Subject: Driverless low-lift pallet truck for 5 t steel stillages

Hello,

We build factory transport systems and sell them through dealers, who install and service them. Their customers move steel stillages between presses and stores all day, and want the driving done without a driver. We need a driverless low-lift pallet truck, about 150 a year. It sits in the middle of the market: price matters, but a standing truck costs our dealers more.

The stillages weigh up to 5 t and are 1,200 mm deep, with the load's centre 600 mm in. There is 200 mm clear height under them and 1,050 mm between their feet. The truck backs under, lifts, and must also set them on stands 150 mm high. Raising should take no more than 8 s.

Gates and aisles limit the truck to 2,550 mm long, 1,200 mm wide and 2,750 mm high. In a tight turn, its outermost corner must stay within 2.3 m of the turning point. It may weigh 1,450 kg. Floors are indoors, dry and level, apart from ramps of 2.5% up to 6 m long. Laden, it should travel at 1.3 m/s or more on the level, and halt within 1.5 m once the brake acts.

No wires or tape may go into the floor. It should stop within 15 mm of its mark. It shares the aisles with people, so ISO 3691-4 applies. Anyone beside it must be able to stop it from either side, and staff must be able to drive it by hand.

Our charging stations stand on the truck's left, seen in its normal direction of travel. They give 24 V and up to 100 A through two sprung contacts, 305 and 393 mm above the floor, with an optical link midway. We want two hours of steady work between charges.

A dealer must be able to change the drive motor or a load wheel on site, with hand tools and a hoist, and without taking out the electronics.

Regards,
Product management

# The design

## Where five tonnes stand

Lengths run from the front of the skirt, towards the fork tips. The load is 49 kN. With the truck's 1,300 kg, the total is 61.8 kN.

| Choice | Alternative | Why it loses |
|---|---|---|
| Rollers under the load | Counterweight truck | 5 t at 0.75 m from a front axle is 3.75 t·m; 1,450 kg at 1.2 m answers with 1.7 |
| Two rollers in each fork | One roller in each fork | 22 kN on a roller rated at 15.2 |
| One driven, steered wheel | Two fixed wheels at different speeds | The fork rollers cannot swivel to follow |
| One cylinder and a linkage | Separate heel and tip cylinders | Their strokes would need keeping in step |

The forks are 174 mm high when down and 909 mm over both. They pass under the stillage with 26 mm above and 70 mm at each side. From heel face to tip they measure 1,295 mm. Ordinary pallets, with openings about 100 mm high, are out of reach.

## Raising heel and tips together

Levers and upper links form a parallelogram between chassis and fork heel. Each lever is 228 mm between its main pivots and swings 26° either side of level, which gives 200 mm of lift. A third bore in the lever pushes a rod, which swings the roller arm down by 58°. The arm is 242 mm long, so the tips also rise by 200 mm.

The cylinder works hardest at the top, where the heel rises 1.135 mm per millimetre of stroke. Load and forks weigh about 52.5 kN, so it needs 60 kN. A 70 mm bore at 180 bar gives 69 kN. The pump's 7 l/min moves it at 30 mm/s, and 195 mm takes 6.5 s.

The rod works hardest at pick-up: 20.5 kN × 239 mm / 64.5 mm = 76 kN. Its 30 × 55 mm bar then sees 46 MPa, and pinned over 882 mm it buckles at about 330 kN. The crank's bushes bear 76,000 / (2 × 30 × 26) = 49 MPa. The lever's may reach 83 MPa, an estimate still to be tested, so both have bushes good for 140.

Arm and bushes are 182 mm wide and run between fork webs 183 mm apart.

## Keeping the driven wheel on the floor

Castors beside the drive wheel steady the body, but three rigid wheels in a row would leave one hanging. The drive plate therefore slides on four pillars under springs of 647 N/mm together. The two castors give 180 N/mm, so the drive wheel takes most of the added load.

With the load raised, the drive wheel bears about 13.4 kN. At 1.4% rolling resistance, level travel needs 110 N m of the rated 200. Starting on the ramp at 0.2 m/s² needs 3.67 kN, or 459 N m of the peak 520. The motor and 24:1 gearbox reach 1.5 m/s.

Pick-up is harsher, because the rollers are still far back. The front gains 11.8 kN, and the springs alone would sink 14 mm. The suspension meets its stop at 12 mm, with about 16.6 kN on a wheel rated at 17.7. Even at standstill, that leaves little for a bad floor or an uneven load. It stays open: the wheel's maker must confirm this load before release, or a stronger wheel must go in.

## Turning on the spot

Steering ±90° lets the truck turn about its rear rollers. Turning a standing tyre takes about μFb/4: 0.5 × 16.6 kN × 90 mm / 4 = 187 N m. A 400 W motor gives 1.27 N m; through 35:1 and 123/20 teeth, after losses, that is about 230 N m. A sealed slewing ring carries the drive. Two dowels for the ring and a reamed seat for the steering motor fix the gears' centre distance.

## Seeing, touching and charging

A lidar above the gantry reads the surroundings, so the floor stays untouched. Two corner scanners guard people. Where they must be muted, the safety controller must hold the truck to a creep of 0.05 m/s, and it relies on a contact edge with 20 mm of rubber. That limit isn't in the model yet, which has only 0.3 m/s, forks first or by hand. At 0.15 m/s on the level, the brake alone would need 11.5 mm of that, which leaves under 60 ms for relays and brake to act: too short to spare a leg. At 0.05 m/s braking takes 1.3 mm, and even if only half the rubber yields, 170 ms remain. The price is 20 s for each muted metre.

Two copper plates, each 188 × 41 mm, meet the station's contacts. Their length and height take up stopping error. Away from the station, a contactor cuts the positive one off from the battery.

## Pieces and processes at 150 a year

| Pieces | Material | Process and what it asks |
|---|---|---|
| Chassis and fork plates | S355 | Laser-cut, some pressed, welded; pivots reamed afterwards, through access holes in line |
| Levers, links, cranks, 50 mm thick | S355 | Plasma-cut; the bores of each made in one setting |
| Pivot pins | 42CrMo4 | Turned, hardened, ground |
| Ring gear, pinion | 42CrMo4 | Hobbed |
| Guide pillars, roller axles | C45 | Turned |
| Posts, header frame, guards | S235 | Sawn tube and laser-cut sheet |
| Lid, header cover | DC01 | Laser-cut; bent or rolled |
| Hood, console | ABS | Vacuum-formed: draft and round edges; the volume is too small for injection moulds |
| Charging block; plates and studs | Acetal; copper | Milled; cut and turned |
| Electronics plate | Aluminium 5052 | Laser-cut, tapped |
| Pendant holder | PETG | Printed |

Motor, brake, gearboxes, wheels, slewing ring, cylinder, power pack, battery, controllers and sensors are bought. The control board is made to our own layout.

## Leads across moving joints

Motor, brake and encoder leads hang in loops above the steering axis. The fork sensors' leads have a loop behind the heel for the lift. Gantry cables run inside the posts. The pressure hose bends to 75 mm at its inside.

## Assembly and the dealer's work

Chassis, fork frame and gantry are welded and coated; the first two have their pivots reamed in between. Castors go in first, then the linkage joins the two frames. Power pack and electronics follow. The drive goes in as three parts: its plate by the front, the gearbox from below, the motor by the front. Gantry, bumper, battery, lid and hood come last.

The motor leaves the same way, past the fitted electronics. For a roller, the forks are raised and propped. The bogie's pin then lies below the fork's side and can be driven out.

## Against the brief

- **5 t, stillage fit:** entry met. Rollers carry 11 kN of 15.2 with an even load; the drive wheel's 16.6 of 17.7 at pick-up is still to be confirmed; strength to be tested.
- **150 mm stands:** met. Feet rise 174 mm, about 168 at the heel after the front sinks.
- **Raising in 8 s:** met, 6.5 s.
- **Length, width, height:** met. 2,290 mm at mid-lift, 1,088 and 2,493 mm, against 2,550, 1,200 and 2,750.
- **Turning:** met, 2.04 m of 2.3 with forks down.
- **Mass:** met, 1,300 kg of 1,450.
- **Speed:** met, 1.5 m/s on the level, where 1.3 is asked.
- **Ramps:** the peak torque covers the start. A steady climb needs 301 N m, above the rated 200, so the motor's heating over 6 m is to be tested.
- **Halt in 1.5 m:** 1.0 m on the level and 1.3 m down the ramp, with rolling resistance counted. It needs a grip of 0.46, or 0.56 on a worn tyre, to be tested. Empty, the brake can make the wheel slide; how straight and how far the truck then runs must be tested before release.
- **Stopping within 15 mm:** to be tested.
- **ISO 3691-4:** missed. Forks first, the truck has one small sensor in each tip. These miss anyone between or beside the tips, so before release a safety scanner must watch the full width of truck and load on that side; its place, its fields under a stillage and its price have to be worked out, and the model doesn't have it. The safety controller must also be given the 0.05 m/s limit for muted scanners. To be tested, above all: the muted creep, and travel forks first.
- **Stop from either side, hand driving:** met, with a stop box on each post and a wired pendant.
- **Charging stations:** met, plates at 305 and 393 mm on the left, with the optical sensor midway at 349. A 125 A fuse and a 250 A contactor suit the 100 A.
- **Two hours' work:** 250 Ah at 24 V is 6 kWh; 80% of it at about 1.5 kW lasts 3.2 h. To be tested.
- **Dealer service:** met by layout; times to be tested.
- **Mid-market price:** not costed; bought parts, welding and assembly have yet to be priced.

design.py (build123d, millimetres) builds the pieces and their assembly, and ends with product, the parts list, where each made piece names the folder of its shop programs. Its other words: bodies: what moves as one, the first standing still; joins: how the copies of a body hold; joints: a tree, each at 0 in the pose drawn; stops: copies that meet at the end of a range; loops: pins that close a linkage; couples: gears, screws, belts and cables; rolls: how it runs on the floor; springs: their two ends; cables: drawn only; order: each copy with the way it comes from, and how far; show: about six seconds of the product at work; comes_out: pulls right out; along: threaded on before the wire is fixed; carries: the load of its use; yearly: how many are made in a year; spec: the ratings, loads, sizes and flows of such a product; drives: what moves each axis; tools: tool points with their payload; unit: two parts of one bought reducer or screw. Part 1 of 5:

FILE: design.py
"""Driverless low-lift pallet truck, 5 t. The hood faces -y, the forks point to +y, y = 0 is the front of the skirt."""

import functools
import math

from build123d import *


SIDES = (1, -1)  # the side with the charging plates first

# ---------------------------------------------------------------- chassis
HALF, WALL, BELLY, TAIL = 448, 10, 32, 780  # half width, plate, ground clearance, rear end of the side walls
INNER = HALF - WALL
SKIRT_TOP, SKIRT_R, SKIRT_END = 268, 95, 170
SKIRT_SLOT, SKIRT_SLOT_AT = (42, 26), (295, 179)
SCANNER_LEAD_Z, EDGE_LEAD_AT, DECK_WAY_X = 124, (90, 54), 285
EARTH_BOLT_AT, BUMPER_BOLT_AT = (150, 245), (251, 80)
WALL_BROW, WALL_BROW_R, WALL_STEP, WALL_TOP = (251, 868), 30, (579, 885), 897
VENT, VENTS = (56, 11), [(450, 726), (535, 726), (415, 688), (503, 688)]
GREASE_HOLE, GREASE_HOLE_AT = 48, (303, 121)
SOCKET_AT, SOCKET_HOLE, SOCKET_SCREWS = (538, 830), 16.5, [(x, y) for x in (-11, 11) for y in (-11, 11)]
SPARE_HOLE, SPARE_HOLES = 4, [(499, 836), (499, 821), (596, 888)]
BORING_HOLE, BAR_HOLE = 40, 34  # the boring bar and the pins pass through these to the lift's pivots
BULKHEAD_Y, BULKHEAD_T = 337, 10
REAR_Y, REAR_T, REAR_TOP = 562, 15, 894
BAY_FRONT, REAR_BACK = BULKHEAD_Y + BULKHEAD_T, REAR_Y + REAR_T
DECK_Z, DECK_T, DECK_IN = 210, 20, 165
DECK_TOP = DECK_Z + DECK_T
FLOOR_T, STOP = 15, (20, 120)  # battery floor and its side stops
SHELF_Z, SHELF_T, SHELF_END, SHELF_HALF = 845, 15, 810, 364  # its tongue covers the linkage
WAY, SHELF_WAY, SCANNER_WAY, POLE_WAY = 60, 40, 15, 16  # cable ways through the plates, each with a grommet
BULKHEAD_WAYS, POLE_WAYS = [(375, 440), (395, 340), (-375, 810)], [(122, 895), (-122, 895)]
REAR_WAYS = [(375, 770), (-375, 770), (-125, 150)]
FLOOR_WAY = (-375, 455)
# The battery's 3.75 A of gassing current ask 69 cm2 of inlet and of outlet, IEC 62485-3: it has 80 low in the walls and 73 at the lid
INLET, INLETS = (56, 16), [(side * 375, z) for side in SIDES for z in (260, 295)]
OUTLETS = [*((x, 927) for x in range(-198, 199, 66)), *((x, 909) for x in range(-66, 67, 66))]

# ---------------------------------------------------------------- bumper and corner scanners
CARRIER_Z, CARRIER_T, CARRIER_HOLE = 61, 8, 72
BUMPER_CORNER, BUMPER_TAIL, BUMPER_R, EDGE_W = (430, 22), (382, 285), 114, 20
EDGE_LOW, EDGE_TOP, EDGE_LIP, EDGE_GROOVE, EDGE_GROOVES = 43, 68, 8, 1.5, (50, 59.5)
EDGE_SCREWS = [*((x, -61) for x in range(-360, 361, 180)), (497, 120), (-497, 120)]
GUARD_Z, GUARD_T, GUARD_R, GUARD_OUT, GUARD_TIPS = 147, 6, 58, 142, (280, 205)
GUARD_CAP_T, GUARD_CAP_R, GUARD_CAP_IN = 2, 54, 108
SCANNER, SCANNER_OUT, SCANNER_Z = 60, 150, (70, 103, 145)  # side, distance from the corner's centre, head to body
SCANNER_WINDOW = (-2, 23)  # along each flank
WING_T, WING_IN, WING_NOSE, WING_SCREWS = 4, 102, 144, [(134, 116), (134, 135)]
CORNER_CENTRE = (HALF - SKIRT_R, SKIRT_R)

# ---------------------------------------------------------------- hood, console and lid
HOOD_T, HOOD_R, HOOD_DRAFT = 4.5, 14, 2
HOOD_FRONT, HOOD_KNEE, HOOD_SWEEP, HOOD_LEAN = 6, 390, 1450, 12.3  # upright, then an arc, then straight
SEAM_Y, DECK_HIGH, DECK_SLOPE = 334, 922, 4.5
FACET, SHOULDER, FOOT_R = (84, 104), (45, 25), 86
MARKER_TOP, MARKER_LEAN, MARKER = 382, 15, (104, 76, 1.5)
RECESS_Z, RECESS_HALF, RECESS_R, RECESS_DEEP, RECESS_RAMP, RECESS_LEAN = (374, 618), (258, 220), 42, 9, 15, 4
CONSOLE_T, CONSOLE_R, CONSOLE_RISE = 3, 9, 20
CONSOLE_LOW, CONSOLE_FRONT, CONSOLE_LEAN = 759, 39, 14
CONSOLE_SIDE = [(175, 46, 759), (239, 84, 902), (272, 334, 922)]  # where its flank meets the hood
FLANGE_HALF, FLANGE_LOW = 295, 735
SCOOP_Z, SCOOP_HALF, SCOOP_BACK, RAMP = 828, 134, 116, 42
NOTCH_GAP, NOTCH_R, CONSOLE_CHIN = 4, 22, 17
TRIM_Z, TRIM_HALF, TRIM_W, TRIM_T = (729, 875), (199, 253), 19, 1.5
TONGUE, TONGUE_X = (60, 70, 5), 280
COVER_SCREW_Y, HOOD_SCREW_X, CONSOLE_SCREW_X, TAB = 312, 378, 224, (24, 45, 6)
DECK_BUTTON_Y, STOP_X, SMALL_BUTTON_AT, KEY_AT, BUZZER_Z = 282, 176, (92, 314), (96, 88), 797
PANEL_HOLE = 22.3  # for 22 mm devices, IEC 60947-5-1
DISCONNECT_HOLE, DISCONNECT_NUT, BRACKET = 26, 5, (44, 36, 4)  # the console lifts off over the disconnect's neck
BRACKET_TOP = -CONSOLE_T - DISCONNECT_NUT
LID_T, LID_RIDGE, LID_HEM = 1.5, (252, 274), (876, 887)
LID_TOP = DECK_HIGH + CONSOLE_RISE
LID_PULL_Y, LID_PULL, LID_OPEN = 395, 50, 103
HINGE_X, HINGE_Z, HINGE_PITCH, HINGE_PIN = 150, 896, 30, 6.5
CHARGE_AT, CHARGE_BLOCK, CHARGE_BEVEL, CHARGE_RAMP, CHARGE_GROOVE = (425, 349), (286, 186, 24), 26, 30, (36, 6)
CHARGE_PLATE, CHARGE_PLATE_R, CHARGE_PITCH, CHARGE_SCREW, CHARGE_BOLT = (188, 41, 8), 7, 88, 78, 70
CHARGE_POCKET, CHARGE_PLAY = 7, 0.4
STUD_D, STUD_L, STUD_THREAD, STUD_PLAY, STUD_HOLE, LUG_PALM, LUG_L = 20, 44, 14, 0.5, 30, 3, 42

# ---------------------------------------------------------------- gantry
POST, POST_WALL, POST_R, POST_X, POST_Y = 60, 5, 8, 407, 700
POST_OUT, POST_IN, POST_FRONT, POST_BACK = POST_X + POST / 2, POST_X - POST / 2, POST_Y - POST / 2, POST_Y + POST / 2
FOOT, FOOT_BOLTS = (70, 150, 12), [(x, y) for x in (-24, 12) for y in (-56, 56)]
POST_LOW = SHELF_Z + SHELF_T + FOOT[2]
STRIP, STRIP_SCREWS, POST_HATCHES = (40, 2), (989, 1380, 1760, 2128), (1060, 1480, 2050)
HEAD_FRONT, HEAD_LOW, HEAD_TOP, HEAD_R, HEAD_T = 583, 2161, 2412, 45, 2
END_T, END_LOW, END_FRONT, LIFT_EYE, LIFT_EYE_AT = 6, 2123, 636, 48, (686, 2350)
HEAD_HALF = POST_OUT + END_T + HEAD_T
HEAD_NOTCH, HEAD_RELIEF = (204, 154, 2314), (203, 176, 2174)
LIGHT_X, LIGHT_Z, LIGHT_H, LIGHT_END = 271, 2229, 16, 634
HEAD_SCREWS = [(714, 2143), (714, 2300)]
TRAY_Z, TRAY_T, TRAY_TOP, CAP_Z, CAP_T = 2177, 4, 2402, 2306, 4
LIDAR_Y, SHROUD_R, SHROUD_T, SHROUD_TOP, SHROUD_END, SHROUD_NOSE, SHROUD_CHIN = 662, 76, 2, 2404, 778, 22, 2327
LIDAR_Z, LIDAR_PLATE_T, LIDAR_HOLES = 2358, 8, [(-30, 54), (30, 54), (-54, -12), (54, -12)]
ROOF_R, ROOF_T, PILLAR_D, PILLAR_L, PILLAR_THREAD, ROOF_PILLARS = 84, 4, 10, 128, 12, [(0, -64), (55, 96), (-55, 96)]
TOMMY_HOLE, TOMMY_Z = 3, 15  # to tighten the pillars by
DOME_AT, DOME_HOLES, ANTENNA_AT, TRAY_HOLE_X = (0, 640), [(-32, 0), (32, 0)], (348, 654), 160
FRONT_LAMP_Z, SIDE_LAMP_AT, LAMP_STUD = 2230, (690, 2235), 13  # a hollow M10 x 1 bolt that the bracket swivels on
SHIELD_R, SHIELD_LOW, SHIELD_T = 39, 31, 2
STRAP_Z, STRAP_H, STRAP_T, STRAP_R, STRAP_Y, STRAP_X, STRAP_END = 1577, 74, 5, 7, 637, 472, 245
STRAP_SCREWS, SCREEN_HOLES, TIE_HOLES = (-20, 20), [(x, z) for x in (265, 340) for z in (-22, 22)], [(x, z) for x in (420, 430) for z in (-30, 30)]
SCREEN_A, SCREEN_B = (323, 214, 169, 37, 147, 85), (324, 216, 194, 30, 158, 119)  # x of the middle, case, glass
POST_WAYS, LIDAR_WAY = (STRAP_Z - 55, TRAY_Z + 45, TRAY_Z + 85), (0, 84)  # for cables
STOP_BOX, STOP_Z, STOP_HOLES = 62, 1381, [(-16, -23), (16, 23)]
HOLDER_Z, HOLDER, HOLDER_SCREWS = 1125, (56, 36, 28), (-9, 9)
SLOT_OUT, SLOT_LEAN, PENDANT_TONGUE = 19, 25, (45, 44, 6)  # it leans, so that the pendant passes the stop button
SLOT_PLAY, SLOT_FLARE, SLOT_MOUTH = (0.8, 4, 0.6), 3, 8

# ---------------------------------------------------------------- drive unit
AXIS_Y, WHEEL_D, WHEEL_W, WHEEL_PCD = 175, 250, 90, 90
HELICAL, BEVEL, LAY_X = 3.5, 48 / 7, 81.5  # 24 : 1 in all
CASE_TOP, GEAR_T, RING_H, RING_STEP = 308, 20, 35, 3
RING_Z = CASE_TOP + GEAR_T
RING_BORE, RING_RACE, RING_OD, INNER_PCD, OUTER_PCD = 160, 228, 295, 186, 270
MODULE, RING_TEETH, PINION_TEETH, BACKLASH, STEER_GEARBOX = 2.5, 123, 20, 0.15, 35
PINION_X, PINION_W, PINION_BORE = MODULE * (RING_TEETH + PINION_TEETH) / 2, 24, 20
KEYWAY = (6, 2.8)  # DIN 6885
PLATE_Z, PLATE_T, PLATE_HALF, PLATE_HOLE = RING_Z + RING_STEP + RING_H, 20, (240, 150), 222
PLATE_TOP = PLATE_Z + PLATE_T
MOTOR_Z, MOTOR_D, MOTOR_TOP, MOTOR_FLANGE = RING_Z + RING_H, 160, 630, 17
BRAKE_D, BRAKE_H, BRAKE_PCD, ENCODER_H = 148, 55, 132, 32
BRAKE_PLATE = 1.5  # the brake's steel friction plate, which keeps its disc off the motor's aluminium end
BRAKE_Z = MOTOR_TOP + BRAKE_PLATE
BRAKE_TOP = BRAKE_Z + BRAKE_H
DOWEL_D, DOWEL_L, DOWEL_DEEP, DOWEL_ANGLE = 10, 30, 20, 45  # ISO 2338 m6, pressed into H7 holes of the slewing ring
DOWEL_SEAT, DOWEL_SLOT = DOWEL_D + 0.02, 12  # in the drive plate: a hole for the first, and a slot as wide for the second
STEER_HOLES = [(x, y) for x in (-33, 33) for y in (-52, 52)]
ZERO_AT, ZERO_Z, ZERO_LUG = -125, 415, 122.5  # the motor's lug is of aluminium, and passes the switch at a gap of 1
END_STOP, END_STOP_AT = (25, 40, 15), 100  # degrees from straight ahead; the motor's lug meets it just past the steering's range
GUIDES = [(x, y) for x in (-200, 200) for y in (-110, 110)]
GUIDE_D, GUIDE_FOOT, GUIDE_STEP, GUIDE_PLAY, GUIDE_THREAD, DROP, RISE = 30, 45, 40, 0.08, 29, 8, 12
GUIDE_SPIGOT, GUIDE_SPIGOT_L, GUIDE_FLATS, GUIDE_FLATS_H = 25, 15, 41, 20
SPOT_D, SPOT_DEEP, PILLAR_WASHER = 48, 1, (17, 40, 6)
SLEEVE_D, SLEEVE_WALL, SLEEVE_PLAY = 42, 4.5, 0.2
# The drive's springs give 647 N/mm and the two castors' 180, so the drive wheel takes most of what the load adds. It bears 7 kN empty
# and 13.4 kN with 5 t (5.2 and 12 with 10 mm worn off its tread); a castor 1 and 2.1 kN. The front sinks by 10 under the load.
SPRING_OD, SPRING_WIRE, SPRING_COILS, SPRING_FREE, SPRING_FITTED = 64, 10, 4, 93, 84
GUIDE_TOP, SPRING_CAP = PLATE_TOP + SPRING_FITTED, (66, 8)
CASTOR_AT, CASTOR_D, CASTOR_W, CASTOR_TRAIL = (305, 190), 125, 60, 55
ROCKER_PIVOT, ROCKER_SWING, CROWN_Z = (-50, -125), 14, -40  # from the castor's top; the wheel rises by 26
CASTOR_SPRING_AT, CASTOR_SPRING = (66, 20), (40, 7, 90)  # outside, wire and fitted length; 99 long when free, 97 N/mm
CASTOR_HOLES = [(x, y) for x in (-40, 40) for y in (-52, 52)]

# ---------------------------------------------------------------- forks and lift
FORK_IN, FORK_OUT, FORK_LOW, FORK_SEAM, FORK_TOP = 118, 453, 31, 98, 174
FORK_START, FORK_TAPER, FORK_TIP, TIP_HALF = 811, 2098, 2175, 82
FORK_T, FORK_R, VALANCE_T, VALANCE_PROUD, VALANCE_STEP = 6, 14, 10, 1.5, 2000
FORK_X, FORK_HALF = (FORK_IN + FORK_OUT) / 2, (FORK_OUT - FORK_IN) / 2
WINDOW_X, WINDOW_Y, PIN_HOLE = (162, 328), (1430, 1588), 40
TOP_HOLE, TOP_HOLES = 12, [(x, y) for x in (170, 330) for y in (1063, 1650, 1700, 1760)]
LINE_X, WEB_GAP, WEB_T, RISER_Y = 253, 183, 15, 770  # the linkage's plane and the webs beside it
HEEL_Y, HEEL_T, HEEL_HALF, HEEL_TOP, HEEL_CAP = 865, 15, 365, 650, 15
CHEEK_TAIL, CHEEK_COPE = 80, 10  # the heel cheeks' tails under the channel, and the relief at their roots
HEEL_GUARD_T, HEEL_GUARD_GAP, HEEL_GUARD_SCREWS = 3, 4, [(x, 848) for x in (-310, 0, 310)]
HEEL_SCREEN_LOW, HEEL_SCREEN_END = 620, 850
EYE_Z = 110  # tip sensors
EYE_SEAT, EYE_DEEP = 22, 2.5  # the sensors at tips and heel lie behind the faces that meet the load
# Pivots as (y, z). The levers swing evenly about the level, so that the forks stay 30 clear of the side walls
LEVER_FOOT, LEVER_HEAD, LINK_RISE = (617, 290), (822, 190), 400
LEVER_CRANK, ARM_CRANK = (-62, -48), (-18, 63)
ARM_PIVOT, ARM_REACH, ROLLER_D = (1660, 68), 242, 110
RAM_FOOT, RAM_HEAD, STROKE = (655, 110), (785, 540), 195  # lifts the forks by 200
LINK_FOOT, LINK_HEAD = (LEVER_FOOT[0], LEVER_FOOT[1] + LINK_RISE), (LEVER_HEAD[0], LEVER_HEAD[1] + LINK_RISE)
ROD_HEEL = (LEVER_HEAD[0] + LEVER_CRANK[0], LEVER_HEAD[1] + LEVER_CRANK[1])
ROD_TOE = (ARM_PIVOT[0] + ARM_CRANK[0], ARM_PIVOT[1] + ARM_CRANK[1])
BOGIE = (ARM_PIVOT[0] + ARM_REACH, ROLLER_D / 2)
ROD_L, RAM_L = math.dist(ROD_HEEL, ROD_TOE), math.dist(RAM_FOOT, RAM_HEAD)
PIN_D, PIN_PLAY, CROSS_PIN = 30, 0.05, 8  # f7; locked by an M8 screw or a spring pin
PULLER, PULLER_THREAD, BOSS_HALF = 10, 16, 28
BUSH_OD, BUSH_FLANGE, BUSH_PRESS = 34, 2, 0.06  # ISO 3547 bushes in H7 bores
LEVER_T, LUG_T, LUG_GAP, LUG_R = 50, 20, 55, 38
PIN_L = LUG_GAP + 2 * LUG_T
RAM_RIB_W, RAM_RIB_BLEND = 52, 30  # the rib above the cylinder's foot, and the blends into its bosses
ROD_BAR, ROD_EYE, ROD_THROAT, ROD_LAP = 30, 26, 85, 70
ROD_LAND, ROD_TAIL, ROD_SHOULDER, ROD_TAIL_R = 7.5, 54, 12, 15  # the bar's land for a fillet weld on each side of an eye's tail
HUB_D, HUB_WALL, HUB_L, HUB_BEVEL, CRANK_BEVEL, CRANK_FOOT = 60, 12.5, 138, 10, 8, 43
BOGIE_PIN, BOGIE_BUSH, BOGIE_T, BOGIE_H, AXLE_PITCH = 25, 28, 10, 56, 142
ROLLER_W, AXLE_D, AXLE_PLAY, AXLE_THREAD, SHIM, END_FLOAT = 110, 25, 0.015, 17, 2, 0.4  # g6: the inner rings stand still, and slide on
BEARING_OD, BEARING_W, BEARING_RACE, SPACER_D, SPACER_WALL = 62, 17, 37, 32, 3  # 6305: 5.4 kN on each with 5 t, against C0 11.6 and C 23.4 kN
SPIGOT_D, SPIGOT_L, SPIGOT_PLAY = 16, 3.5, 0.03  # the axles' ends carry the load in the bogie plates
AXLE_L, SPACER_L = ROLLER_W + 2 * SHIM + END_FLOAT, ROLLER_W - 2 * BEARING_W
SWITCH_R, SWITCH_ANGLE = 80, 46  # about the link's foot: its edges cover the switches for the first and the last 8 mm of lift

# ---------------------------------------------------------------- hydraulics and electrics
PACK_X, PACK_Z, PACK_EARS, PACK_PORT = -341, 485, 82, (-362, 485)
HOSE_D, HOSE_R = 14, 82  # EN 857 2SC DN6, 400 bar, which bends to 75 at its inside
BATTERY, HOOK_X, HOOK = (621, 209, 627), 200, (50, 45, 3)
CONNECTOR, CONNECTOR_AT, CONNECTOR_LAP, CONNECTOR_PITCH = (108, 70, 33), (-180, 60), 33, 35  # one half; its back, on the battery
CONNECTOR_SCREWS, POLE_FUSE = [(20, 0), (55, 0)], (26, 22)
BATTERY_Y, BATTERY_TOP = (BAY_FRONT + REAR_Y) / 2, DECK_TOP + BATTERY[2]
PANEL_T, PANEL_X, PANEL_Z = 8, (-245, 432), (500, 868)
PANEL_SCREWS = [(x, z) for x in (-235, 100, 420) for z in (606, 859)]
# x and z of the middle, width, height, depth. Fuses, contactors and safety controller stand in the top row, above the drive
LOW_ROW, MID_ROW, TOP_ROW = 552, 682, 806
ROUTER, STEER_DRIVE = (-175, LOW_ROW, 110, 88, 32), (345, LOW_ROW, 150, 88, 45)
COMPUTER, INVERTER = (85, MID_ROW, 220, 124, 55), (335, MID_ROW, 180, 130, 70)
CONVERTER, SAFETY, FUSE_BOX = (-172, TOP_ROW, 140, 88, 40), (-18, TOP_ROW, 160, 88, 45), (106, TOP_ROW, 80, 88, 45)
FUSE, CHARGE_FUSE = ((x, TOP_ROW, 60, 88, 36) for x in (180, 320))
MAIN, CHARGE = ((x, TOP_ROW, 60, 88, 66) for x in (250, 390))  # the contactors
HOOD_PLUG = (0, 900, 90, 50, 36)
LOW_PLUGS = ("load", "zero", "lift down", "lift up", "dock", "pendant", "spots", "near strip", "stop", "CAN")
HIGH_PLUGS = ("valve", "pump", "beacon", "far strip", "buzzer", "charge", "main", "supply")
PLUGS = {name: ((k - (len(row) - 1) / 2) * pitch, y) for row, pitch, y in ((LOW_PLUGS, 16, -46), (HIGH_PLUGS, 18, 46)) for k, name in enumerate(row)}
BOARD_AT, BOARD, BOARD_HOLES, STANDOFF = (-150, 684), (170, 120, 1.6), [(x, y) for x in (-80, 0, 80) for y in (-55, 55)], 10

PITCH = {3: 0.5, 4: 0.7, 5: 0.8, 6: 1, 8: 1.25, 10: 1.5, 12: 1.75, 16: 2}
CLEAR = {3: 3.4, 4: 4.5, 5: 5.5, 6: 6.6, 8: 9, 10: 11, 12: 13.5, 16: 17.5}
SENSOR_HOLE, WASHER = 12.5, 1.6  # for M12; ISO 7089, M6 and M8
GROMMET, LEAD_IN = 25, 0.5  # its hole; the chamfer on a bore
EDGE_BREAK, FINGER = 0.3, 12  # the chamfer on cut edges that a hand meets, and the smallest hole that has it
CUT = Mode.SUBTRACT


# ================================================================ sketching and placing
def sin(a):
    return math.sin(math.radians(a))


def cos(a):
    return math.cos(math.radians(a))


def tan(a):
    return math.tan(math.radians(a))


def circle_of(d, count, start=0):
    return [(d / 2 * cos(start + 360 * k / count), d / 2 * sin(start + 360 * k / count)) for k in range(count)]


def mirrored(points):
    """A whole outline from its +x half."""
    return [*points, *((-p[0], *p[1:]) for p in reversed(points))]


def moved(points, by):
    return [(x + by[0], y + by[1]) for x, y in points]


def outline(points):
    """A face through (x, y) or (x, y, corner radius)."""
    area = sum(a[0] * b[1] - b[0] * a[1] for a, b in zip(points, [*points[1:], points[0]]))
    with BuildSketch() as face:
        Polygon(*[p[:2] for p in (points if area > 0 else points[::-1])], align=None)
        for x, y, r in (p for p in points if len(p) == 3):
            fillet(face.vertices().sort_by_distance((x, y, 0))[0], r)
    return face.sketch


def lobes(circles):
    """The face that a belt round the circles (x, y, radius) encloses, anticlockwise; radius 0 is a corner."""
    runs = []
    for (x0, y0, r0), (x1, y1, r1) in zip(circles, [*circles[1:], circles[0]]):
        out = math.degrees(math.atan2(y1 - y0, x1 - x0) - math.acos((r0 - r1) / math.hypot(x1 - x0, y1 - y0)))
        runs.append(((x0 + r0 * cos(out), y0 + r0 * sin(out)), (x1 + r1 * cos(out), y1 + r1 * sin(out))))
    with BuildSketch() as face:
        with BuildLine():
            for (a, b), (c, _) in zip(runs, [*runs[1:], runs[0]]):
                run = Line(a, b)
                if math.dist(b, c) > 1e-6:
                    TangentArc(b, c, tangent=run % 1)
        make_face()
    return face.sketch


def folded(points, t, r):
    """The section of a sheet of thickness t that lies to the left of the points, bent to the inside radius r."""
    ways = [(Vector(b) - Vector(a)).normalized() for a, b in zip(points, points[1:])]
    near, far = [], []
    for p, u, v in zip(points, [ways[0], *ways], [*ways, ways[-1]]):
        q, turn = Vector(p) + Vector(-u.Y - v.Y, u.X + v.X) * (t / (1 + u.dot(v))), u.cross(v).Z
        near.append((*p, r + t * (turn > 0)) if turn else p)
        far.append((q.X, q.Y, r + t * (turn < 0)) if turn else (q.X, q.Y))
    return outline([*near, *reversed(far)])


def holes(d, points):
    with Locations(*points):
        Circle(d / 2, mode=CUT)


def block(x, y, z, mode=Mode.ADD, r=0):
    """A box between the limits, with upright edges of radius r."""
    corners = [(x[0], y[0]), (x[1], y[0]), (x[1], y[1]), (x[0], y[1])]
    extrude(Pos(0, 0, z[0]) * outline([(*c, r) if r else c for c in corners]), z[1] - z[0], dir=(0, 0, 1), mode=mode)


def rod(d, start, end, mode=Mode.ADD):
    """A cylinder from one point to another; with CUT, a hole."""
    run = Vector(end) - Vector(start)
    add(Solid.make_cylinder(d / 2, run.length, Plane(start, z_dir=run)), mode=mode)


def rods(d, points, low, high, mode=Mode.ADD):
    add([Solid.make_cylinder(d / 2, high - low, Plane((x, y, low))) for x, y in points], mode=mode)


def turned(points, mode=Mode.ADD):
    """The profile (radius, z) or (radius, z, corner radius) revolved about z."""
    revolve(Plane.XZ * outline(points), Axis.Z, mode=mode)


def sink(d, points, top):
    """Countersinks for ISO 10642 heads."""
    add([Solid.make_cone(d / 2, 1.12 * d, 0.62 * d, Plane((x, y, top - 0.62 * d))) for x, y in points], mode=CUT)


def lead_in(builder, *diameters, size=LEAD_IN):
    """Chamfers both mouths of the bores that pins and bushes go into."""
    chamfer([edge for edge in builder.edges().filter_by(GeomType.CIRCLE) if edge.is_closed and round(2 * edge.radius, 2) in diameters], size)


def bush_seats(builder):
    """Chamfers the mouths by the bush's wall, which clears the radius under its flange, ISO 3547."""
    lead_in(builder, BUSH_OD, size=(BUSH_OD - PIN_D) / 2)


def edges_broken(blank, t):
    """A sheet of thickness t as it goes to be coated: its outline and its openings are chamfered on both faces."""
    through = lambda edge: edge.geom_type == GeomType.LINE and abs(edge.length - t) < 0.01
    with BuildPart() as sheet:
        add(blank)
        cut_faces = [face for face in sheet.faces() if any(map(through, face.edges()))]
        rims = [edge for face in cut_faces for edge in face.edges() if not through(edge)]
        chamfer([edge for edge in rims if not edge.is_closed or edge.length > math.pi * FINGER], EDGE_BREAK)
    return sheet.part


def cut_off(point, normal, inset=0):
    """Takes away what lies beyond a plane."""
    way = Vector(normal).normalized()
    split(bisect_by=Plane(Vector(point) - way * inset, z_dir=way), keep=Keep.BOTTOM)


def at(point, way, x_dir=None):
    return Plane(point, x_dir=x_dir, z_dir=way).location


def lengthwise(x):
    """A plate sketched in (y, z), from x on."""
    return Plane.YZ.offset(x).location


def crosswise(y):
    """A plate sketched in (x, z), in front of y."""
    return Plane.XZ.offset(-y).location


def level(z, t, side):
    """A plate sketched in (x, y) on the height z; turned over for the far side."""
    return Pos(0, 0, z) if side > 0 else Pos(0, 0, z + t) * Rot(0, 180, 0)


def spots(place, points, z, over=False):
    """Places at the points (x, y) of another place, z above it; over: pointing the other way."""
    return [place * Pos(x, y, z) * Rot(180 * over, 0, 0) for x, y in points]


# ================================================================ hood, console and lid
DECK_UP = Vector(0, -sin(DECK_SLOPE), cos(DECK_SLOPE))
FRONT_OUT = Vector(0, -cos(HOOD_LEAN), sin(HOOD_LEAN))
BROW = Vector(0, HOOD_FRONT + HOOD_SWEEP * (1 - cos(HOOD_LEAN)), HOOD_KNEE + HOOD_SWEEP * sin(HOOD_LEAN))  # the arc's end
RAMP_UP = Vector(0, -sin(RAMP), cos(RAMP))
SCOOP_FOOT = Vector(0, SCOOP_BACK, SCOOP_Z + (SCOOP_BACK - 56) * tan(DECK_SLOPE))
WALL_RAKE = (WALL_BROW[0] - SKIRT_END) / (WALL_BROW[1] - SKIRT_TOP)  # of the side walls' front edge
PATTERN_LOW, PATTERN_BACK = SKIRT_TOP - 70, SEAM_Y + 60  # the forms run on past the trimmed edges


def on_deck(x, y, rise=0):
    """A place on the hood's top, or with CONSOLE_RISE on the console's."""
    return at((x, y, DECK_HIGH + rise - (SEAM_Y - y) * tan(DECK_SLOPE)), DECK_UP, (1, 0, 0))


def marker_plane(side):
    out = Vector(side * FACET[1], -FACET[0], 0).normalized()
    middle = (side * (HALF - FACET[0] / 2 - 4), HOOD_FRONT + FACET[1] * (0.5 - 4 / FACET[0]), MARKER_TOP)
    return Plane(middle, x_dir=(-out.Y, out.X, 0), z_dir=out * cos(MARKER_LEAN) + Vector(0, 0, sin(MARKER_LEAN)))


def hood_profile(inset, back):
    with BuildSketch() as profile:
        with BuildLine():
            knee = Line((HOOD_FRONT + inset, PATTERN_LOW), (HOOD_FRONT + inset, HOOD_KNEE))
            sweep = JernArc(knee @ 1, (0, 1), HOOD_SWEEP - inset, -HOOD_LEAN)
            top = sweep @ 1 + (sweep % 1) * 300
            Polyline(sweep @ 1, top, (back, top.Y), (back, PATTERN_LOW), knee @ 0)
        make_face()
    return Plane.YZ * profile.sketch.face()


def sharp_edges(part, low, back):
    """The edges of a form where two faces meet at an angle, without those of its open ends."""
    normals = {}
    for face in part.faces():
        for edge in face.edges():
            if edge.length > 1e-6 and (edge @ 0.5).Z > low + 0.1 and (edge @ 0.5).Y < back - 0.1:
                normals.setdefault(edge, []).append(face.normal_at(edge @ 0.5))
    return [edge for edge, pair in normals.items() if pair[0].dot(pair[-1]) < 0.999]


@functools.cache
def hood_form(inset):
    """The hood as a solid: its outside, or inset by the wall the tool that it is formed on."""
    with BuildPart() as upper:
        extrude(hood_profile(inset, PATTERN_BACK), HALF + 20, both=True)
        for side in SIDES:  # corner facets that follow the front's sweep
            along, inward = Vector(side * FACET[0], FACET[1]).normalized(), Vector(-side * FACET[1], FACET[0]).normalized()
            start = Vector(side * (HALF - FACET[0]), 0) + inward * inset - along * 2000
            extrude(Pos(start) * hood_profile(0, 2500), 4000, dir=along, mode=Mode.INTERSECT)
            cut_off((side * HALF, SEAM_Y, 0), (side, -tan(HOOD_DRAFT), 0), inset)
            cut_off((side * (HALF - SHOULDER[0]), SEAM_Y, DECK_HIGH), (side * SHOULDER[1] / SHOULDER[0], -tan(DECK_SLOPE + 1.5), 1), inset)
        cut_off((0, SEAM_Y, DECK_HIGH), DECK_UP, inset)
        fillet(sharp_edges(upper.part, PATTERN_LOW, PATTERN_BACK), HOOD_R - inset)
    with BuildPart() as foot:  # round corners over the skirt, which the markers' facets cut
        half = lambda y: HALF - inset / cos(HOOD_DRAFT) - (SEAM_Y - y) * tan(HOOD_DRAFT)
        plan = mirrored([(half(HOOD_FRONT + inset), HOOD_FRONT + inset, FOOT_R - inset), (half(PATTERN_BACK), PATTERN_BACK)])
        extrude(Pos(0, 0, PATTERN_LOW) * outline(plan), HOOD_KNEE + 40 - PATTERN_LOW)
        for side in SIDES:
            cut_off(marker_plane(side).origin, marker_plane(side).z_dir, inset)
        fillet([e for e in sharp_edges(foot.part, PATTERN_LOW, PATTERN_BACK) if (e @ 0.5).Z < HOOD_KNEE + 39], HOOD_R - inset)
        block((-HALF, HALF), (HOOD_FRONT, 60), (HOOD_KNEE - 4, HOOD_KNEE + 50), CUT)
        block((-HALF, HALF), (110, PATTERN_BACK), (PATTERN_LOW, HOOD_KNEE + 50), CUT)
    with BuildPart() as form:
        add([upper.part, foot.part])
        front = Plane((0, HOOD_FRONT - 4, RECESS_Z[0]), x_dir=(1, 0, 0), z_dir=(0, -cos(RECESS_LEAN), sin(RECESS_LEAN))).offset(-inset)
        for depth in (-1, 1):
            with BuildSketch(front.offset(depth * RECESS_DEEP - 2)):
                add(outline(mirrored([(RECESS_HALF[0], 0, RECESS_R), (RECESS_HALF[1], RECESS_Z[1] - RECESS_Z[0], RECESS_R)])))
                offset(amount=depth * RECESS_RAMP + 0.28 * inset + 8)
        loft(ruled=True, mode=CUT)
        in_recess = [e for e in sharp_edges(form.part, PATTERN_LOW, PATTERN_BACK) if abs((e @ 0.5).X) < RECESS_HALF[0] + 40]
        on_floor = lambda e: abs(front.to_local_coords(e @ 0.5).Z + RECESS_DEEP + 2) < 0.01
        fillet([e for e in in_recess if on_floor(e)], 8 + inset)
        in_recess = [e for e in sharp_edges(form.part, PATTERN_LOW, PATTERN_BACK) if abs((e @ 0.5).X) < RECESS_HALF[0] + 40]
        fillet(in_recess, 12 - inset)
    return form.part


def hood_steps(grown):
    """The tool's bevelled steps along the side walls. The sheet flares on them and ends flush with the walls"""
    edge = [(SKIRT_END - 3 - 70 * WALL_RAKE, SKIRT_TOP - 78), (WALL_BROW[0] - 1.7, WALL_BROW[1] + 2, WALL_BROW_R + 2), (PATTERN_BACK, WALL_BROW[1] + 9.6), (PATTERN_BACK, SKIRT_TOP - 78)]
    with BuildPart() as steps:
        with BuildSketch(Plane.YZ.offset(HALF - 14)):
            add(outline(edge))
            offset(amount=14 + grown * math.sqrt(2), kind=Kind.INTERSECTION)
        extrude(amount=32)
        draft(steps.faces().filter_by(Axis.X, reverse=True), Plane.YZ.offset(HALF - 14), 45)
        cut_off((HALF + 12, SEAM_Y, 0), (1, -tan(3), 0))
        block((0, 2 * HALF), (PATTERN_BACK, 600), (0, 1000), CUT)
        mirror(about=Plane.YZ)
    return steps.part


def hood_cuts():
    """What is routed from the formed hood round the console, seen from the front and from above."""
    (x0, _, z0), (x1, y1, z1), (x2, y2, _) = CONSOLE_SIDE
    flare, spread = (x1 - x0) / (z1 - z0), (x2 - x1) / (y2 - y1)
    front = mirrored([(x0 + NOTCH_GAP - 5 * flare, z0 - 5, NOTCH_R), (x1 + NOTCH_GAP + 40 * flare, z1 + 40)])
    top = mirrored([(x1 + NOTCH_GAP - 20 * spread, y1 - 20), (x2 + NOTCH_GAP + 20 * spread, y2 + 20)])
    return front, top


NOTCH_DEEP, NOTCH_LOW = 100, 890  # how far the front cut and the top cut reach


@functools.cache
def make_hood():
    front, top = hood_cuts()
    lips, steps = hood_steps(HOOD_T), hood_steps(0)
    with BuildPart() as hood:
        add([hood_form(0), lips])
        add([hood_form(HOOD_T), steps], mode=CUT)
        block((-HALF, HALF), (0, SEAM_Y), (SKIRT_TOP + 0.5, LID_TOP), Mode.INTERSECT)
        extrude(Plane.XZ * outline(front), -NOTCH_DEEP, mode=CUT)
        extrude(Pos(0, 0, NOTCH_LOW) * outline(top), 60, mode=CUT)
        with Locations(*[on_deck(side * HOOD_SCREW_X, COVER_SCREW_Y) for side in SIDES]):
            Cylinder(CLEAR[6] / 2, 20, mode=CUT)
    return hood.part


def make_hood_tongue():
    """Glued inside the hood, it locates it behind the skirt"""
    with BuildPart() as tongue:
        extrude(outline(mirrored([(TONGUE[0] / 2, TONGUE[1] / 2), (TONGUE[0] / 2, -TONGUE[1] / 2, 15)])), TONGUE[2])
    return tongue.part


def make_trim():
    high, (low, wide) = (TRIM_Z[1] - TRIM_Z[0]) / cos(HOOD_LEAN), TRIM_HALF
    rake = (wide - low) / high
    outer = [(low, 0, 42), (wide, high), (wide - TRIM_W + 3, high), (low - TRIM_W + 3 + TRIM_W * rake, TRIM_W, 24)]
    with BuildPart() as trim:
        extrude(outline(mirrored(outer)), TRIM_T)
    return trim.part


def make_marker():
    wide, high, t = MARKER
    with BuildPart() as marker:
        extrude(lobes([(0, 20 - high, 20), (wide / 2 - 3, -3, 3), (3 - wide / 2, -3, 3)]), t)
    return marker.part


def flank_normal(side):
    a, b, c = (Vector(side * x, y, z) for x, y, z in CONSOLE_SIDE)
    return (c - b).cross(b - a).normalized() * side


CONSOLE_OUT = Vector(0, -cos(CONSOLE_LEAN), sin(CONSOLE_LEAN))


@functools.cache
def console_form(inset):
    """The console as a solid, like hood_form."""
    low = FLANGE_LOW - 30
    with BuildPart() as flange:
        block((-FLANGE_HALF - 30, FLANGE_HALF + 30), (0, PATTERN_BACK), (low, 980))
        cut_off(BROW, FRONT_OUT, HOOD_T + inset)
        cut_off((0, SEAM_Y, DECK_HIGH), DECK_UP, HOOD_T + inset)
        fillet(flange.edges().filter_by(Axis.X).sort_by_distance((0, 80, 900))[0], HOOD_R - HOOD_T - inset)
        for side in SIDES:
            cut_off((side * (FLANGE_HALF + 22), SEAM_Y, 0), (side, -tan(3), 0), inset)
    with BuildPart() as scoop:
        block((-250, 250), (0, 330), (SCOOP_Z - 40, 1020))
        cut_off(SCOOP_FOOT, -DECK_UP, -inset)
        cut_off(SCOOP_FOOT, -RAMP_UP, -inset)
        for side in SIDES:
            cut_off((side * SCOOP_HALF, 56, SCOOP_Z), (side, 0.42, -0.48), -inset)
        fillet([e for e in scoop.edges() if (e @ 0.5).Y > 0.1 and (e @ 0.5).Z < 1019], 6 + inset)
    with BuildPart() as form:
        block((-320, 320), (0, PATTERN_BACK), (low, 980))
        cut_off((0, CONSOLE_FRONT, CONSOLE_LOW), CONSOLE_OUT, inset)
        cut_off((0, SEAM_Y, LID_TOP), DECK_UP, inset)
        cut_off((0, CONSOLE_FRONT, CONSOLE_LOW), (0, -tan(3), -1), inset)
        for side in SIDES:
            cut_off((side * CONSOLE_SIDE[0][0], *CONSOLE_SIDE[0][1:]), flank_normal(side), inset)
            cut_off((side * (CONSOLE_SIDE[0][0] - CONSOLE_CHIN), CONSOLE_SIDE[0][1], CONSOLE_LOW), (side * 0.75, -0.2, -1), inset)
            cut_off((side * (CONSOLE_SIDE[2][0] + 1), SEAM_Y, DECK_HIGH), (side, -0.21, 1), inset)
        fillet(sharp_edges(form.part, low, PATTERN_BACK), CONSOLE_R - inset)
        add(flange.part)
        fillet([e for e in sharp_edges(form.part, low, PATTERN_BACK) if abs((e @ 0.5).X) < FLANGE_HALF], 3 + inset)
        add(scoop.part, mode=CUT)
        fillet([e for e in sharp_edges(form.part, low, PATTERN_BACK) if abs((e @ 0.5).X) < FLANGE_HALF], 6 - inset)
    return form.part


DECK_STOP, DISCONNECT = (on_deck(x, DECK_BUTTON_Y, CONSOLE_RISE) for x in (-STOP_X, STOP_X))
RESET, SERVICE_PORT = (on_deck(side * SMALL_BUTTON_AT[0], SMALL_BUTTON_AT[1], CONSOLE_RISE) for side in SIDES)
KEYS = [at((side * KEY_AT[0], KEY_AT[1], SCOOP_FOOT.Z - (SCOOP_BACK - KEY_AT[1]) * tan(DECK_SLOPE)), DECK_UP, (1, 0, 0)) for side in SIDES]
BUZZER = at((0, CONSOLE_FRONT + (BUZZER_Z - CONSOLE_LOW) * tan(CONSOLE_LEAN), BUZZER_Z), CONSOLE_OUT, (1, 0, 0))
PANEL_DEVICES = [DECK_STOP, SERVICE_PORT, RESET, *KEYS, BUZZER]
COVER_SCREWS = [on_deck(side * x, COVER_SCREW_Y, rise) for x, rise in ((HOOD_SCREW_X, 0), (CONSOLE_SCREW_X, CONSOLE_RISE)) for side in SIDES]


@functools.cache
def make_console():
    """Its flange is glued to the inside of the hood. They lift off together once the disconnect's knob and bezel are unscrewed."""
    with BuildPart() as console:
        add(console_form(0))
        add(console_form(CONSOLE_T), mode=CUT)
        block((-FLANGE_HALF, FLANGE_HALF), (0, SEAM_Y), (FLANGE_LOW, 980), Mode.INTERSECT)
        with Locations(*PANEL_DEVICES):
            Cylinder(PANEL_HOLE / 2, 10, mode=CUT)
        with Locations(DISCONNECT):
            Cylinder(DISCONNECT_HOLE / 2, 10, mode=CUT)
        with Locations(*COVER_SCREWS[2:]):
            Cylinder(CLEAR[6] / 2, 10, mode=CUT)
    return console.part


def make_tiller_plate():
    with BuildPart() as plate:
        extrude(outline(mirrored([(102, 6, 5), (100, 146, 5)])), 1.5)
    return plate.part


def make_cover_tab():
    """Welded to the bulkhead; hood and console are screwed down on it"""
    wide, leg, t = TAB
    with BuildPart() as tab:
        extrude(Plane.YZ * folded([(0, -leg), (0, 0), (-leg, -leg * tan(DECK_SLOPE))], t, t), wide / 2, both=True)
        screw = Vector(0, -1, -tan(DECK_SLOPE)) * (BULKHEAD_Y - COVER_SCREW_Y - 0.3)
        rod(6, screw + DECK_UP, screw - DECK_UP * (t + 1), CUT)
    return tab.part


def make_disconnect_bracket():
    """Welded to the bulkhead; the disconnect slides into its slot, and stays with the chassis"""
    wide, leg, t = BRACKET
    back = (BULKHEAD_Y - DECK_BUTTON_Y + BRACKET_TOP * sin(DECK_SLOPE)) / cos(DECK_SLOPE)
    with BuildPart() as bracket:
        line = [(back - leg * sin(DECK_SLOPE), -leg * cos(DECK_SLOPE)), (back, 0), (-wide / 2, 0)]
        extrude(Plane.YZ * folded(line, t, t), wide / 2, both=True)
        with BuildSketch():
            with Locations((0, -wide / 2)):
                SlotCenterToCenter(wide, PANEL_HOLE, rotation=90)
        extrude(amount=-t, mode=CUT)
    return bracket.part


LID_LINE = mirrored([(HALF - SHOULDER[0], DECK_HIGH), (LID_RIDGE[1], DECK_HIGH), (LID_RIDGE[0], LID_TOP)])
HINGE_HOLES = [(side * HINGE_X + x, HINGE_PITCH / 2) for side in SIDES for x in (-HINGE_PITCH / 2, HINGE_PITCH / 2)]


def lid_blank():
    lip = LID_RIDGE[0] - 14  # the flange that takes the hinges
    with BuildPart() as lid:
        line = [(HALF, LID_HEM[0] - 5), (HALF, DECK_HIGH - SHOULDER[1]), *LID_LINE, (-HALF, DECK_HIGH - SHOULDER[1]), (-HALF, LID_HEM[0] - 5)]
        extrude(Plane.XZ.offset(-REAR_BACK) * folded(line, LID_T, 2), REAR_BACK - BULKHEAD_Y)
        extrude(Plane.YZ * outline([(BULKHEAD_Y, LID_HEM[0]), (REAR_BACK, LID_HEM[1]), (REAR_BACK, 860), (BULKHEAD_Y, 860)]), HALF, both=True, mode=CUT)
        block((-lip - 3, lip + 3), (REAR_BACK - 6, REAR_BACK), (LID_TOP - 3, LID_TOP), CUT)  # bend reliefs
        extrude(Plane.YZ * folded([(REAR_BACK, HINGE_Z + 1), (REAR_BACK, LID_TOP), (REAR_BACK - 8, LID_TOP)], LID_T, 2), lip, both=True)
        rods(LID_PULL + 0.5, [(0, LID_PULL_Y)], LID_TOP - 3, LID_TOP, CUT)
        for x, z in HINGE_HOLES:
            rod(CLEAR[5], (x, REAR_BACK - 3, HINGE_Z + z), (x, REAR_BACK, HINGE_Z + z), CUT)
        with BuildSketch(Plane.XZ.offset(-REAR_BACK)):
            with Locations(*OUTLETS):
                SlotOverall(*VENT)
        extrude(amount=LID_T, mode=CUT)
    return lid.part


def make_lid():
    return edges_broken(lid_blank(), LID_T)


# ================================================================ chassis weldment
def skirt_blank():
    with BuildPart() as skirt:
        extrude(Pos(0, 0, BELLY) * folded([(-HALF, SKIRT_END), (-HALF, 0), (HALF, 0), (HALF, SKIRT_END)], WALL, SKIRT_R - WALL), SKIRT_TOP - BELLY)
        with BuildSketch(Plane.XZ):
            for side in SIDES:
                with Locations((side * SKIRT_SLOT_AT[0], SKIRT_SLOT_AT[1])):
                    SlotOverall(*SKIRT_SLOT)
            with Locations(EDGE_LEAD_AT):
                Circle(6.5)
        extrude(amount=-WALL, mode=CUT)
        for side in SIDES:  # behind the scanners
            centre, out = Vector(side * CORNER_CENTRE[0], CORNER_CENTRE[1], SCANNER_LEAD_Z), Vector(side * cos(45), -sin(45))
            rod(SCANNER_WAY, centre, centre + out * (SKIRT_R + 1), CUT)
        rod(8, (-HALF, *EARTH_BOLT_AT), (HALF, *EARTH_BOLT_AT), CUT)
    return skirt.part


def make_skirt():
    return edges_broken(skirt_blank(), WALL)


CHARGE_BOLTS = [(x, 0) for x in (-CHARGE_BOLT, CHARGE_BOLT)]
CHARGE_STUDS = [(0, side * CHARGE_PITCH / 2) for side in SIDES]
CHARGE_SCREWS = [(x, y) for _, y in CHARGE_STUDS for x in (-CHARGE_SCREW, CHARGE_SCREW)]


def side_wall(near):
    with BuildPart() as wall:
        with BuildSketch():
            add(outline([(SKIRT_END, BELLY), (TAIL, BELLY), (TAIL, WALL_TOP), (WALL_STEP[0] + 11, WALL_TOP), WALL_STEP, (*WALL_BROW, WALL_BROW_R), (SKIRT_END, SKIRT_TOP)]))
            with Locations(*VENTS):
                SlotOverall(*VENT, mode=CUT)
            holes(GREASE_HOLE, [GREASE_HOLE_AT])
            holes(8, [BUMPER_BOLT_AT])
            if near:
                holes(SOCKET_HOLE, [SOCKET_AT])
                holes(3, moved(SOCKET_SCREWS, SOCKET_AT))
                holes(SPARE_HOLE, SPARE_HOLES)
                holes(8, moved(CHARGE_BOLTS, CHARGE_AT))
                holes(STUD_HOLE, moved(CHARGE_STUDS, CHARGE_AT))
                holes(26, [CHARGE_AT])
            else:
                holes(BORING_HOLE, [LEVER_FOOT, LINK_FOOT, RAM_FOOT])
        extrude(amount=WALL)
    return wall.part


def make_near_wall():
    return edges_broken(side_wall(True), WALL)


def make_far_wall():
    return edges_broken(side_wall(False), WALL)


def ears(unit):
    """The four fixing holes of an electronics unit, about its middle."""
    wide, high = unit[-3:-1]
    return [(x, y) for x in (7 - wide / 2, wide / 2 - 7) for y in (7 - high / 2, high / 2 - 7)]


PACK_BOLTS = [(PACK_X + side * PACK_EARS, PACK_Z) for side in SIDES]
HOOK_SCREWS = [(side * HOOK_X + x, BATTERY_TOP + 30) for side in SIDES for x in (-14, 14)]
HOOD_PLUG_SCREWS = moved(ears(HOOD_PLUG)[::3], HOOD_PLUG)
UNDER_LID = [(INNER, REAR_TOP), (HALF - SHOULDER[0] - 3, DECK_HIGH - 6), (LID_RIDGE[1] - 4, DECK_HIGH - 6)]

def bulkhead_blank():
    """The lid rests on its ridge"""
    with BuildPart() as bulkhead:
        with BuildSketch():
            add(outline(mirrored([(INNER, BELLY), *UNDER_LID, (LID_RIDGE[0] - 8, LID_TOP - LID_T)])))
            holes(WAY, BULKHEAD_WAYS)
            holes(POLE_WAY, POLE_WAYS)
            holes(64, [PACK_PORT])
            holes(10, PACK_BOLTS)
            holes(6, PANEL_SCREWS + HOOK_SCREWS)
            holes(5, HOOD_PLUG_SCREWS)
        extrude(amount=BULKHEAD_T)
    return bulkhead.part


def make_bulkhead():
    return edges_broken(bulkhead_blank(), BULKHEAD_T)


def rear_wall_blank():
    with BuildPart() as wall:
        with BuildSketch():
            add(outline(mirrored([(INNER, BELLY), *UNDER_LID, (LID_RIDGE[0] - 4, DECK_HIGH - 6), (LID_RIDGE[0] - 4, REAR_TOP)])))
            holes(WAY, REAR_WAYS)
            with Locations(*INLETS):
                SlotOverall(*INLET, mode=CUT)
            holes(5, [(x, HINGE_Z - z) for x, z in HINGE_HOLES])
        extrude(amount=REAR_T)
    return wall.part


def make_rear_wall():
    return edges_broken(rear_wall_blank(), REAR_T)


PILLAR_SEATS = moved(GUIDES[2:], (0, AXIS_Y))


def deck_blank():
    left, right = DECK_WAY_X - 40, DECK_WAY_X + 40
    with BuildPart() as deck:
        with BuildSketch():
            add(outline([(DECK_IN, WALL), (left, WALL), (left, WALL + 32, 10), (right, WALL + 32, 10), (right, WALL), (INNER, WALL, SKIRT_R - WALL), (INNER, BULKHEAD_Y), (DECK_IN, BULKHEAD_Y)]))
            holes(CLEAR[12], moved(CASTOR_HOLES, CASTOR_AT))
        extrude(amount=DECK_T)
    return deck.part


def make_deck():
    """Carries a castor and two of the drive's guides. The four seats are reamed and faced together in the welded chassis"""
    with BuildPart() as deck:
        add(deck_blank())
        rods(GUIDE_SPIGOT, PILLAR_SEATS, 0, DECK_T, CUT)
        for low in (0, DECK_T - SPOT_DEEP):
            rods(SPOT_D, PILLAR_SEATS, low, low + SPOT_DEEP, CUT)
        lead_in(deck, GUIDE_SPIGOT)
    return deck.part


def make_battery_floor():
    with BuildPart() as floor:
        with BuildSketch():
            add(outline(mirrored([(INNER, BAY_FRONT), (INNER, REAR_Y)])))
            holes(WAY, [FLOOR_WAY])
        extrude(amount=FLOOR_T)
    return floor.part


def make_battery_stop():
    with BuildPart() as stop:
        block((-STOP[0] / 2, STOP[0] / 2), (-STOP[1] / 2, STOP[1] / 2), (0, FLOOR_T), r=3)
    return stop.part


FOOT_PLACES = [Pos(side * POST_X, POST_Y, SHELF_Z + SHELF_T) * Rot(0, 0, 90 - 90 * side) for side in SIDES]


def shelf_blank():
    """Ties the ribs together and carries the posts"""
    with BuildPart() as shelf:
        with BuildSketch():
            add(outline(mirrored([(INNER, REAR_BACK), (INNER, TAIL), (SHELF_HALF, TAIL), (SHELF_HALF, SHELF_END, 5)])))
            for side in SIDES:
                holes(12, [(side * (POST_X + x), POST_Y + y) for x, y in FOOT_BOLTS])
                holes(SHELF_WAY, [(side * (POST_X - 4), POST_Y)])
        extrude(amount=SHELF_T)
    return shelf.part


def make_shelf():
    return edges_broken(shelf_blank(), SHELF_T)


def make_heel_screen():
    """Keeps hands out from under the shelf, beside the heel guard"""
    flank = SHELF_HALF + HEEL_GUARD_GAP + HEEL_GUARD_T + 1
    with BuildPart() as screen:
        extrude(folded([(flank, HEEL_SCREEN_END), (flank, TAIL), (INNER, TAIL)][::-1], HEEL_GUARD_T, HEEL_GUARD_T), (SHELF_Z - HEEL_SCREEN_LOW) / 2, both=True)
    return screen.part


def cross_hole(pivot, way, reach, z, through=False):
    """For the screw that locks a pivot, from the lug's edge into its bore; or right through, for a spring pin that is driven on out."""
    start = Vector(*pivot, z) + Vector(way) * (reach + 1)
    rod(CROSS_PIN if through else CLEAR[CROSS_PIN], start, Vector(*pivot, z) - Vector(way) * (reach + 1) * through, CUT)


SWITCHES = [(LINK_FOOT[0] + SWITCH_R * cos(SWITCH_ANGLE), LINK_FOOT[1] + way * SWITCH_R * sin(SWITCH_ANGLE)) for way in (-1, 1)]


def make_link_rib():
    """Four of them carry the levers and the links"""
    nose, lobe, z = LEVER_FOOT[0] + LUG_R, LINK_FOOT[0] + 75, LINK_FOOT[1]
    lobes_for_switches = [(nose, z - 130, 40), (lobe, z - 80, 15), (lobe, z - 38, 10), (nose, z - 24, 10), (nose, z + 24, 10), (lobe, z + 38, 10)]
    with BuildPart() as rib:
        with BuildSketch():
            add(outline([(REAR_BACK, LEVER_FOOT[1] - 70), (nose, LEVER_FOOT[1] - 45, 25), *lobes_for_switches, (lobe, SHELF_Z), (REAR_BACK, SHELF_Z)]))
            holes(PIN_D, [LEVER_FOOT, LINK_FOOT])
            holes(SENSOR_HOLE, SWITCHES)
        extrude(amount=LUG_T)
        lead_in(rib, PIN_D)
        for pivot in (LEVER_FOOT, LINK_FOOT):
            cross_hole(pivot, (1, 0), LUG_R, LUG_T / 2)
    return rib.part


def ram_rib_blank():
    """Two of them carry the cylinder's foot"""
    (y, z), edge = RAM_FOOT, REAR_BACK + RAM_RIB_W
    with BuildPart() as rib:
        with BuildSketch() as shape:
            add(outline([(REAR_BACK, BELLY), (y + LUG_R, z - 45, 25), (y + LUG_R, z + 30, 25), (edge, z + 42, 12), (edge, SHELF_Z), (REAR_BACK, SHELF_Z)]))
            for pivot in (LEVER_FOOT, LINK_FOOT):
                with Locations(pivot):
                    Circle(BAR_HOLE / 2 + 19)
            fillet(shape.vertices().filter_by(lambda corner: abs(corner.X - edge) < 0.01).sort_by(Axis.Y)[1:-1], RAM_RIB_BLEND)
            holes(BAR_HOLE, [LEVER_FOOT, LINK_FOOT])
            holes(PIN_D, [RAM_FOOT])
        extrude(amount=LUG_T)
        lead_in(rib, PIN_D)
        cross_hole(RAM_FOOT, (1, 0), LUG_R, LUG_T / 2)
    return rib.part


def make_ram_rib():
    return edges_broken(ram_rib_blank(), LUG_T)


def skirt_plan(gap=0):
    return outline(mirrored([(HALF + gap, -gap, SKIRT_R + gap), (HALF + gap, TAIL)]))


def bumper_plan(r):
    (x0, y0), (x1, y1) = BUMPER_CORNER, BUMPER_TAIL
    with BuildSketch() as plan:
        add(lobes([(x0, y0, r), (x1, y1, r), (-x1, y1, r), (-x0, y0, r)]))
        with Locations((0, y1)):
            Rectangle(1200, 400, align=(Align.CENTER, Align.MIN), mode=CUT)
    return plan.sketch


def on_diagonal(out, across=0):
    """A place at the near front corner, that far from its centre."""
    return CORNER_CENTRE[0] + (out + across) * cos(45), CORNER_CENTRE[1] - (out - across) * sin(45)


def bumper_carrier_blank():
    with BuildPart() as carrier:
        with BuildSketch():
            add(bumper_plan(BUMPER_R - EDGE_W))
            add(skirt_plan(), mode=CUT)
            holes(5, EDGE_SCREWS)
            holes(CARRIER_HOLE, mirrored([on_diagonal(SCANNER_OUT)]))
        extrude(amount=CARRIER_T)
    return carrier.part


def make_bumper_carrier():
    return edges_broken(bumper_carrier_blank(), CARRIER_T)


def make_scanner_guard():
    with BuildPart() as guard:
        with BuildSketch():
            add(lobes([(GUARD_TIPS[0], -8, 22), (*on_diagonal(GUARD_OUT), GUARD_R), (HALF, GUARD_TIPS[1], 20)]))
            add(skirt_plan(), mode=CUT)
        extrude(amount=GUARD_T)
    return guard.part


def make_guard_cap():
    """About the centre of the skirt's corner, along x."""
    with BuildPart() as cap:
        extrude(lobes([(GUARD_OUT, 0, GUARD_CAP_R), (GUARD_CAP_IN + 5, GUARD_CAP_R - 5, 5), (GUARD_CAP_IN + 5, 5 - GUARD_CAP_R, 5)]), GUARD_CAP_T)
    return cap.part


def make_scanner_wing():
    """Sketched in (distance from the corner's centre, z)."""
    low, knee, nose = CARRIER_Z + CARRIER_T, SCANNER_Z[1] + 4, WING_NOSE
    with BuildPart() as wing:
        with BuildSketch():
            add(outline([(WING_IN, low), (WING_IN + 22, low), (WING_IN + 22, knee, 4), (nose, knee, 6), (nose, GUARD_Z), (WING_IN, GUARD_Z)]))
            holes(CLEAR[4], WING_SCREWS)
        extrude(amount=WING_T)
    return wing.part


def make_battery_hook():
    wide, leg, t = HOOK
    with BuildPart() as hook:
        extrude(Plane.YZ * folded([(0, leg), (0, 0), (32, 0), (44, -18)], t, t), wide / 2, both=True)
        for x, z in HOOK_SCREWS[:2]:
            rod(CLEAR[6], (x - HOOK_X, 0, z - BATTERY_TOP), (x - HOOK_X, t, z - BATTERY_TOP), CUT)
    return hook.part


def make_charging_block():
    """The charger's contacts ride up its ramps."""
    (wide, high, t), (long, across, _) = CHARGE_BLOCK, CHARGE_PLATE
    with BuildPart() as base:
        block((-wide / 2, wide / 2), (-high / 2, high / 2), (0, t))
        for way, half in (((1, 0), wide / 2), ((-1, 0), wide / 2), ((0, 1), high / 2), ((0, -1), high / 2)):
            cut_off(Vector(way) * (half - CHARGE_BEVEL) + Vector(0, 0, t), Vector(way) * sin(CHARGE_RAMP) + Vector(0, 0, cos(CHARGE_RAMP)))
        block((-wide / 2, wide / 2), (-CHARGE_GROOVE[0] / 2, CHARGE_GROOVE[0] / 2), (t - CHARGE_GROOVE[1], t), CUT)
        with BuildSketch(Plane.XY.offset(t)):
            with Locations(*CHARGE_STUDS):
                RectangleRounded(long + CHARGE_PLAY, across + CHARGE_PLAY, CHARGE_PLATE_R)
        extrude(amount=-CHARGE_POCKET, mode=CUT)
        rods(CLEAR[8], CHARGE_BOLTS, 0, t, CUT)
        rods(STUD_D + STUD_PLAY, CHARGE_STUDS, 0, t, CUT)
        rods(6, CHARGE_SCREWS, 0, t, CUT)
        rods(SENSOR_HOLE, [(0, 0)], 0, t, CUT)
    return base.part


def make_charging_stud():
    """Plate and lug are screwed to its ends, copper on copper; it passes the wall with 5 mm of air round it"""
    with BuildPart() as stud:
        round_bar(STUD_D, STUD_L, LEAD_IN)
        tapped_ends(8, 6.8, STUD_L, STUD_THREAD)
    return stud.part


def make_charging_plate():
    wide, high, t = CHARGE_PLATE
    ends = [(-CHARGE_SCREW, 0), (CHARGE_SCREW, 0)]
    with BuildPart() as plate:
        block((-wide / 2, wide / 2), (-high / 2, high / 2), (0, t), r=CHARGE_PLATE_R)
        sink(6, ends, t)
        sink(8, [(0, 0)], t)
        rods(CLEAR[6], ends, 0, t, CUT)
        rods(CLEAR[8], [(0, 0)], 0, t, CUT)
    return plate.part


PANEL_UNITS = [INVERTER, COMPUTER, STEER_DRIVE, SAFETY, CONVERTER, ROUTER, FUSE, CHARGE_FUSE, FUSE_BOX, MAIN, CHARGE]
USED_EARS = {INVERTER: slice(4), COMPUTER: slice(1, 4, 2)}  # the others are screwed down across their corners
UNIT_SCREWS = [p for unit in PANEL_UNITS for p in moved(ears(unit)[USED_EARS.get(unit, slice(0, 4, 3))], unit)]
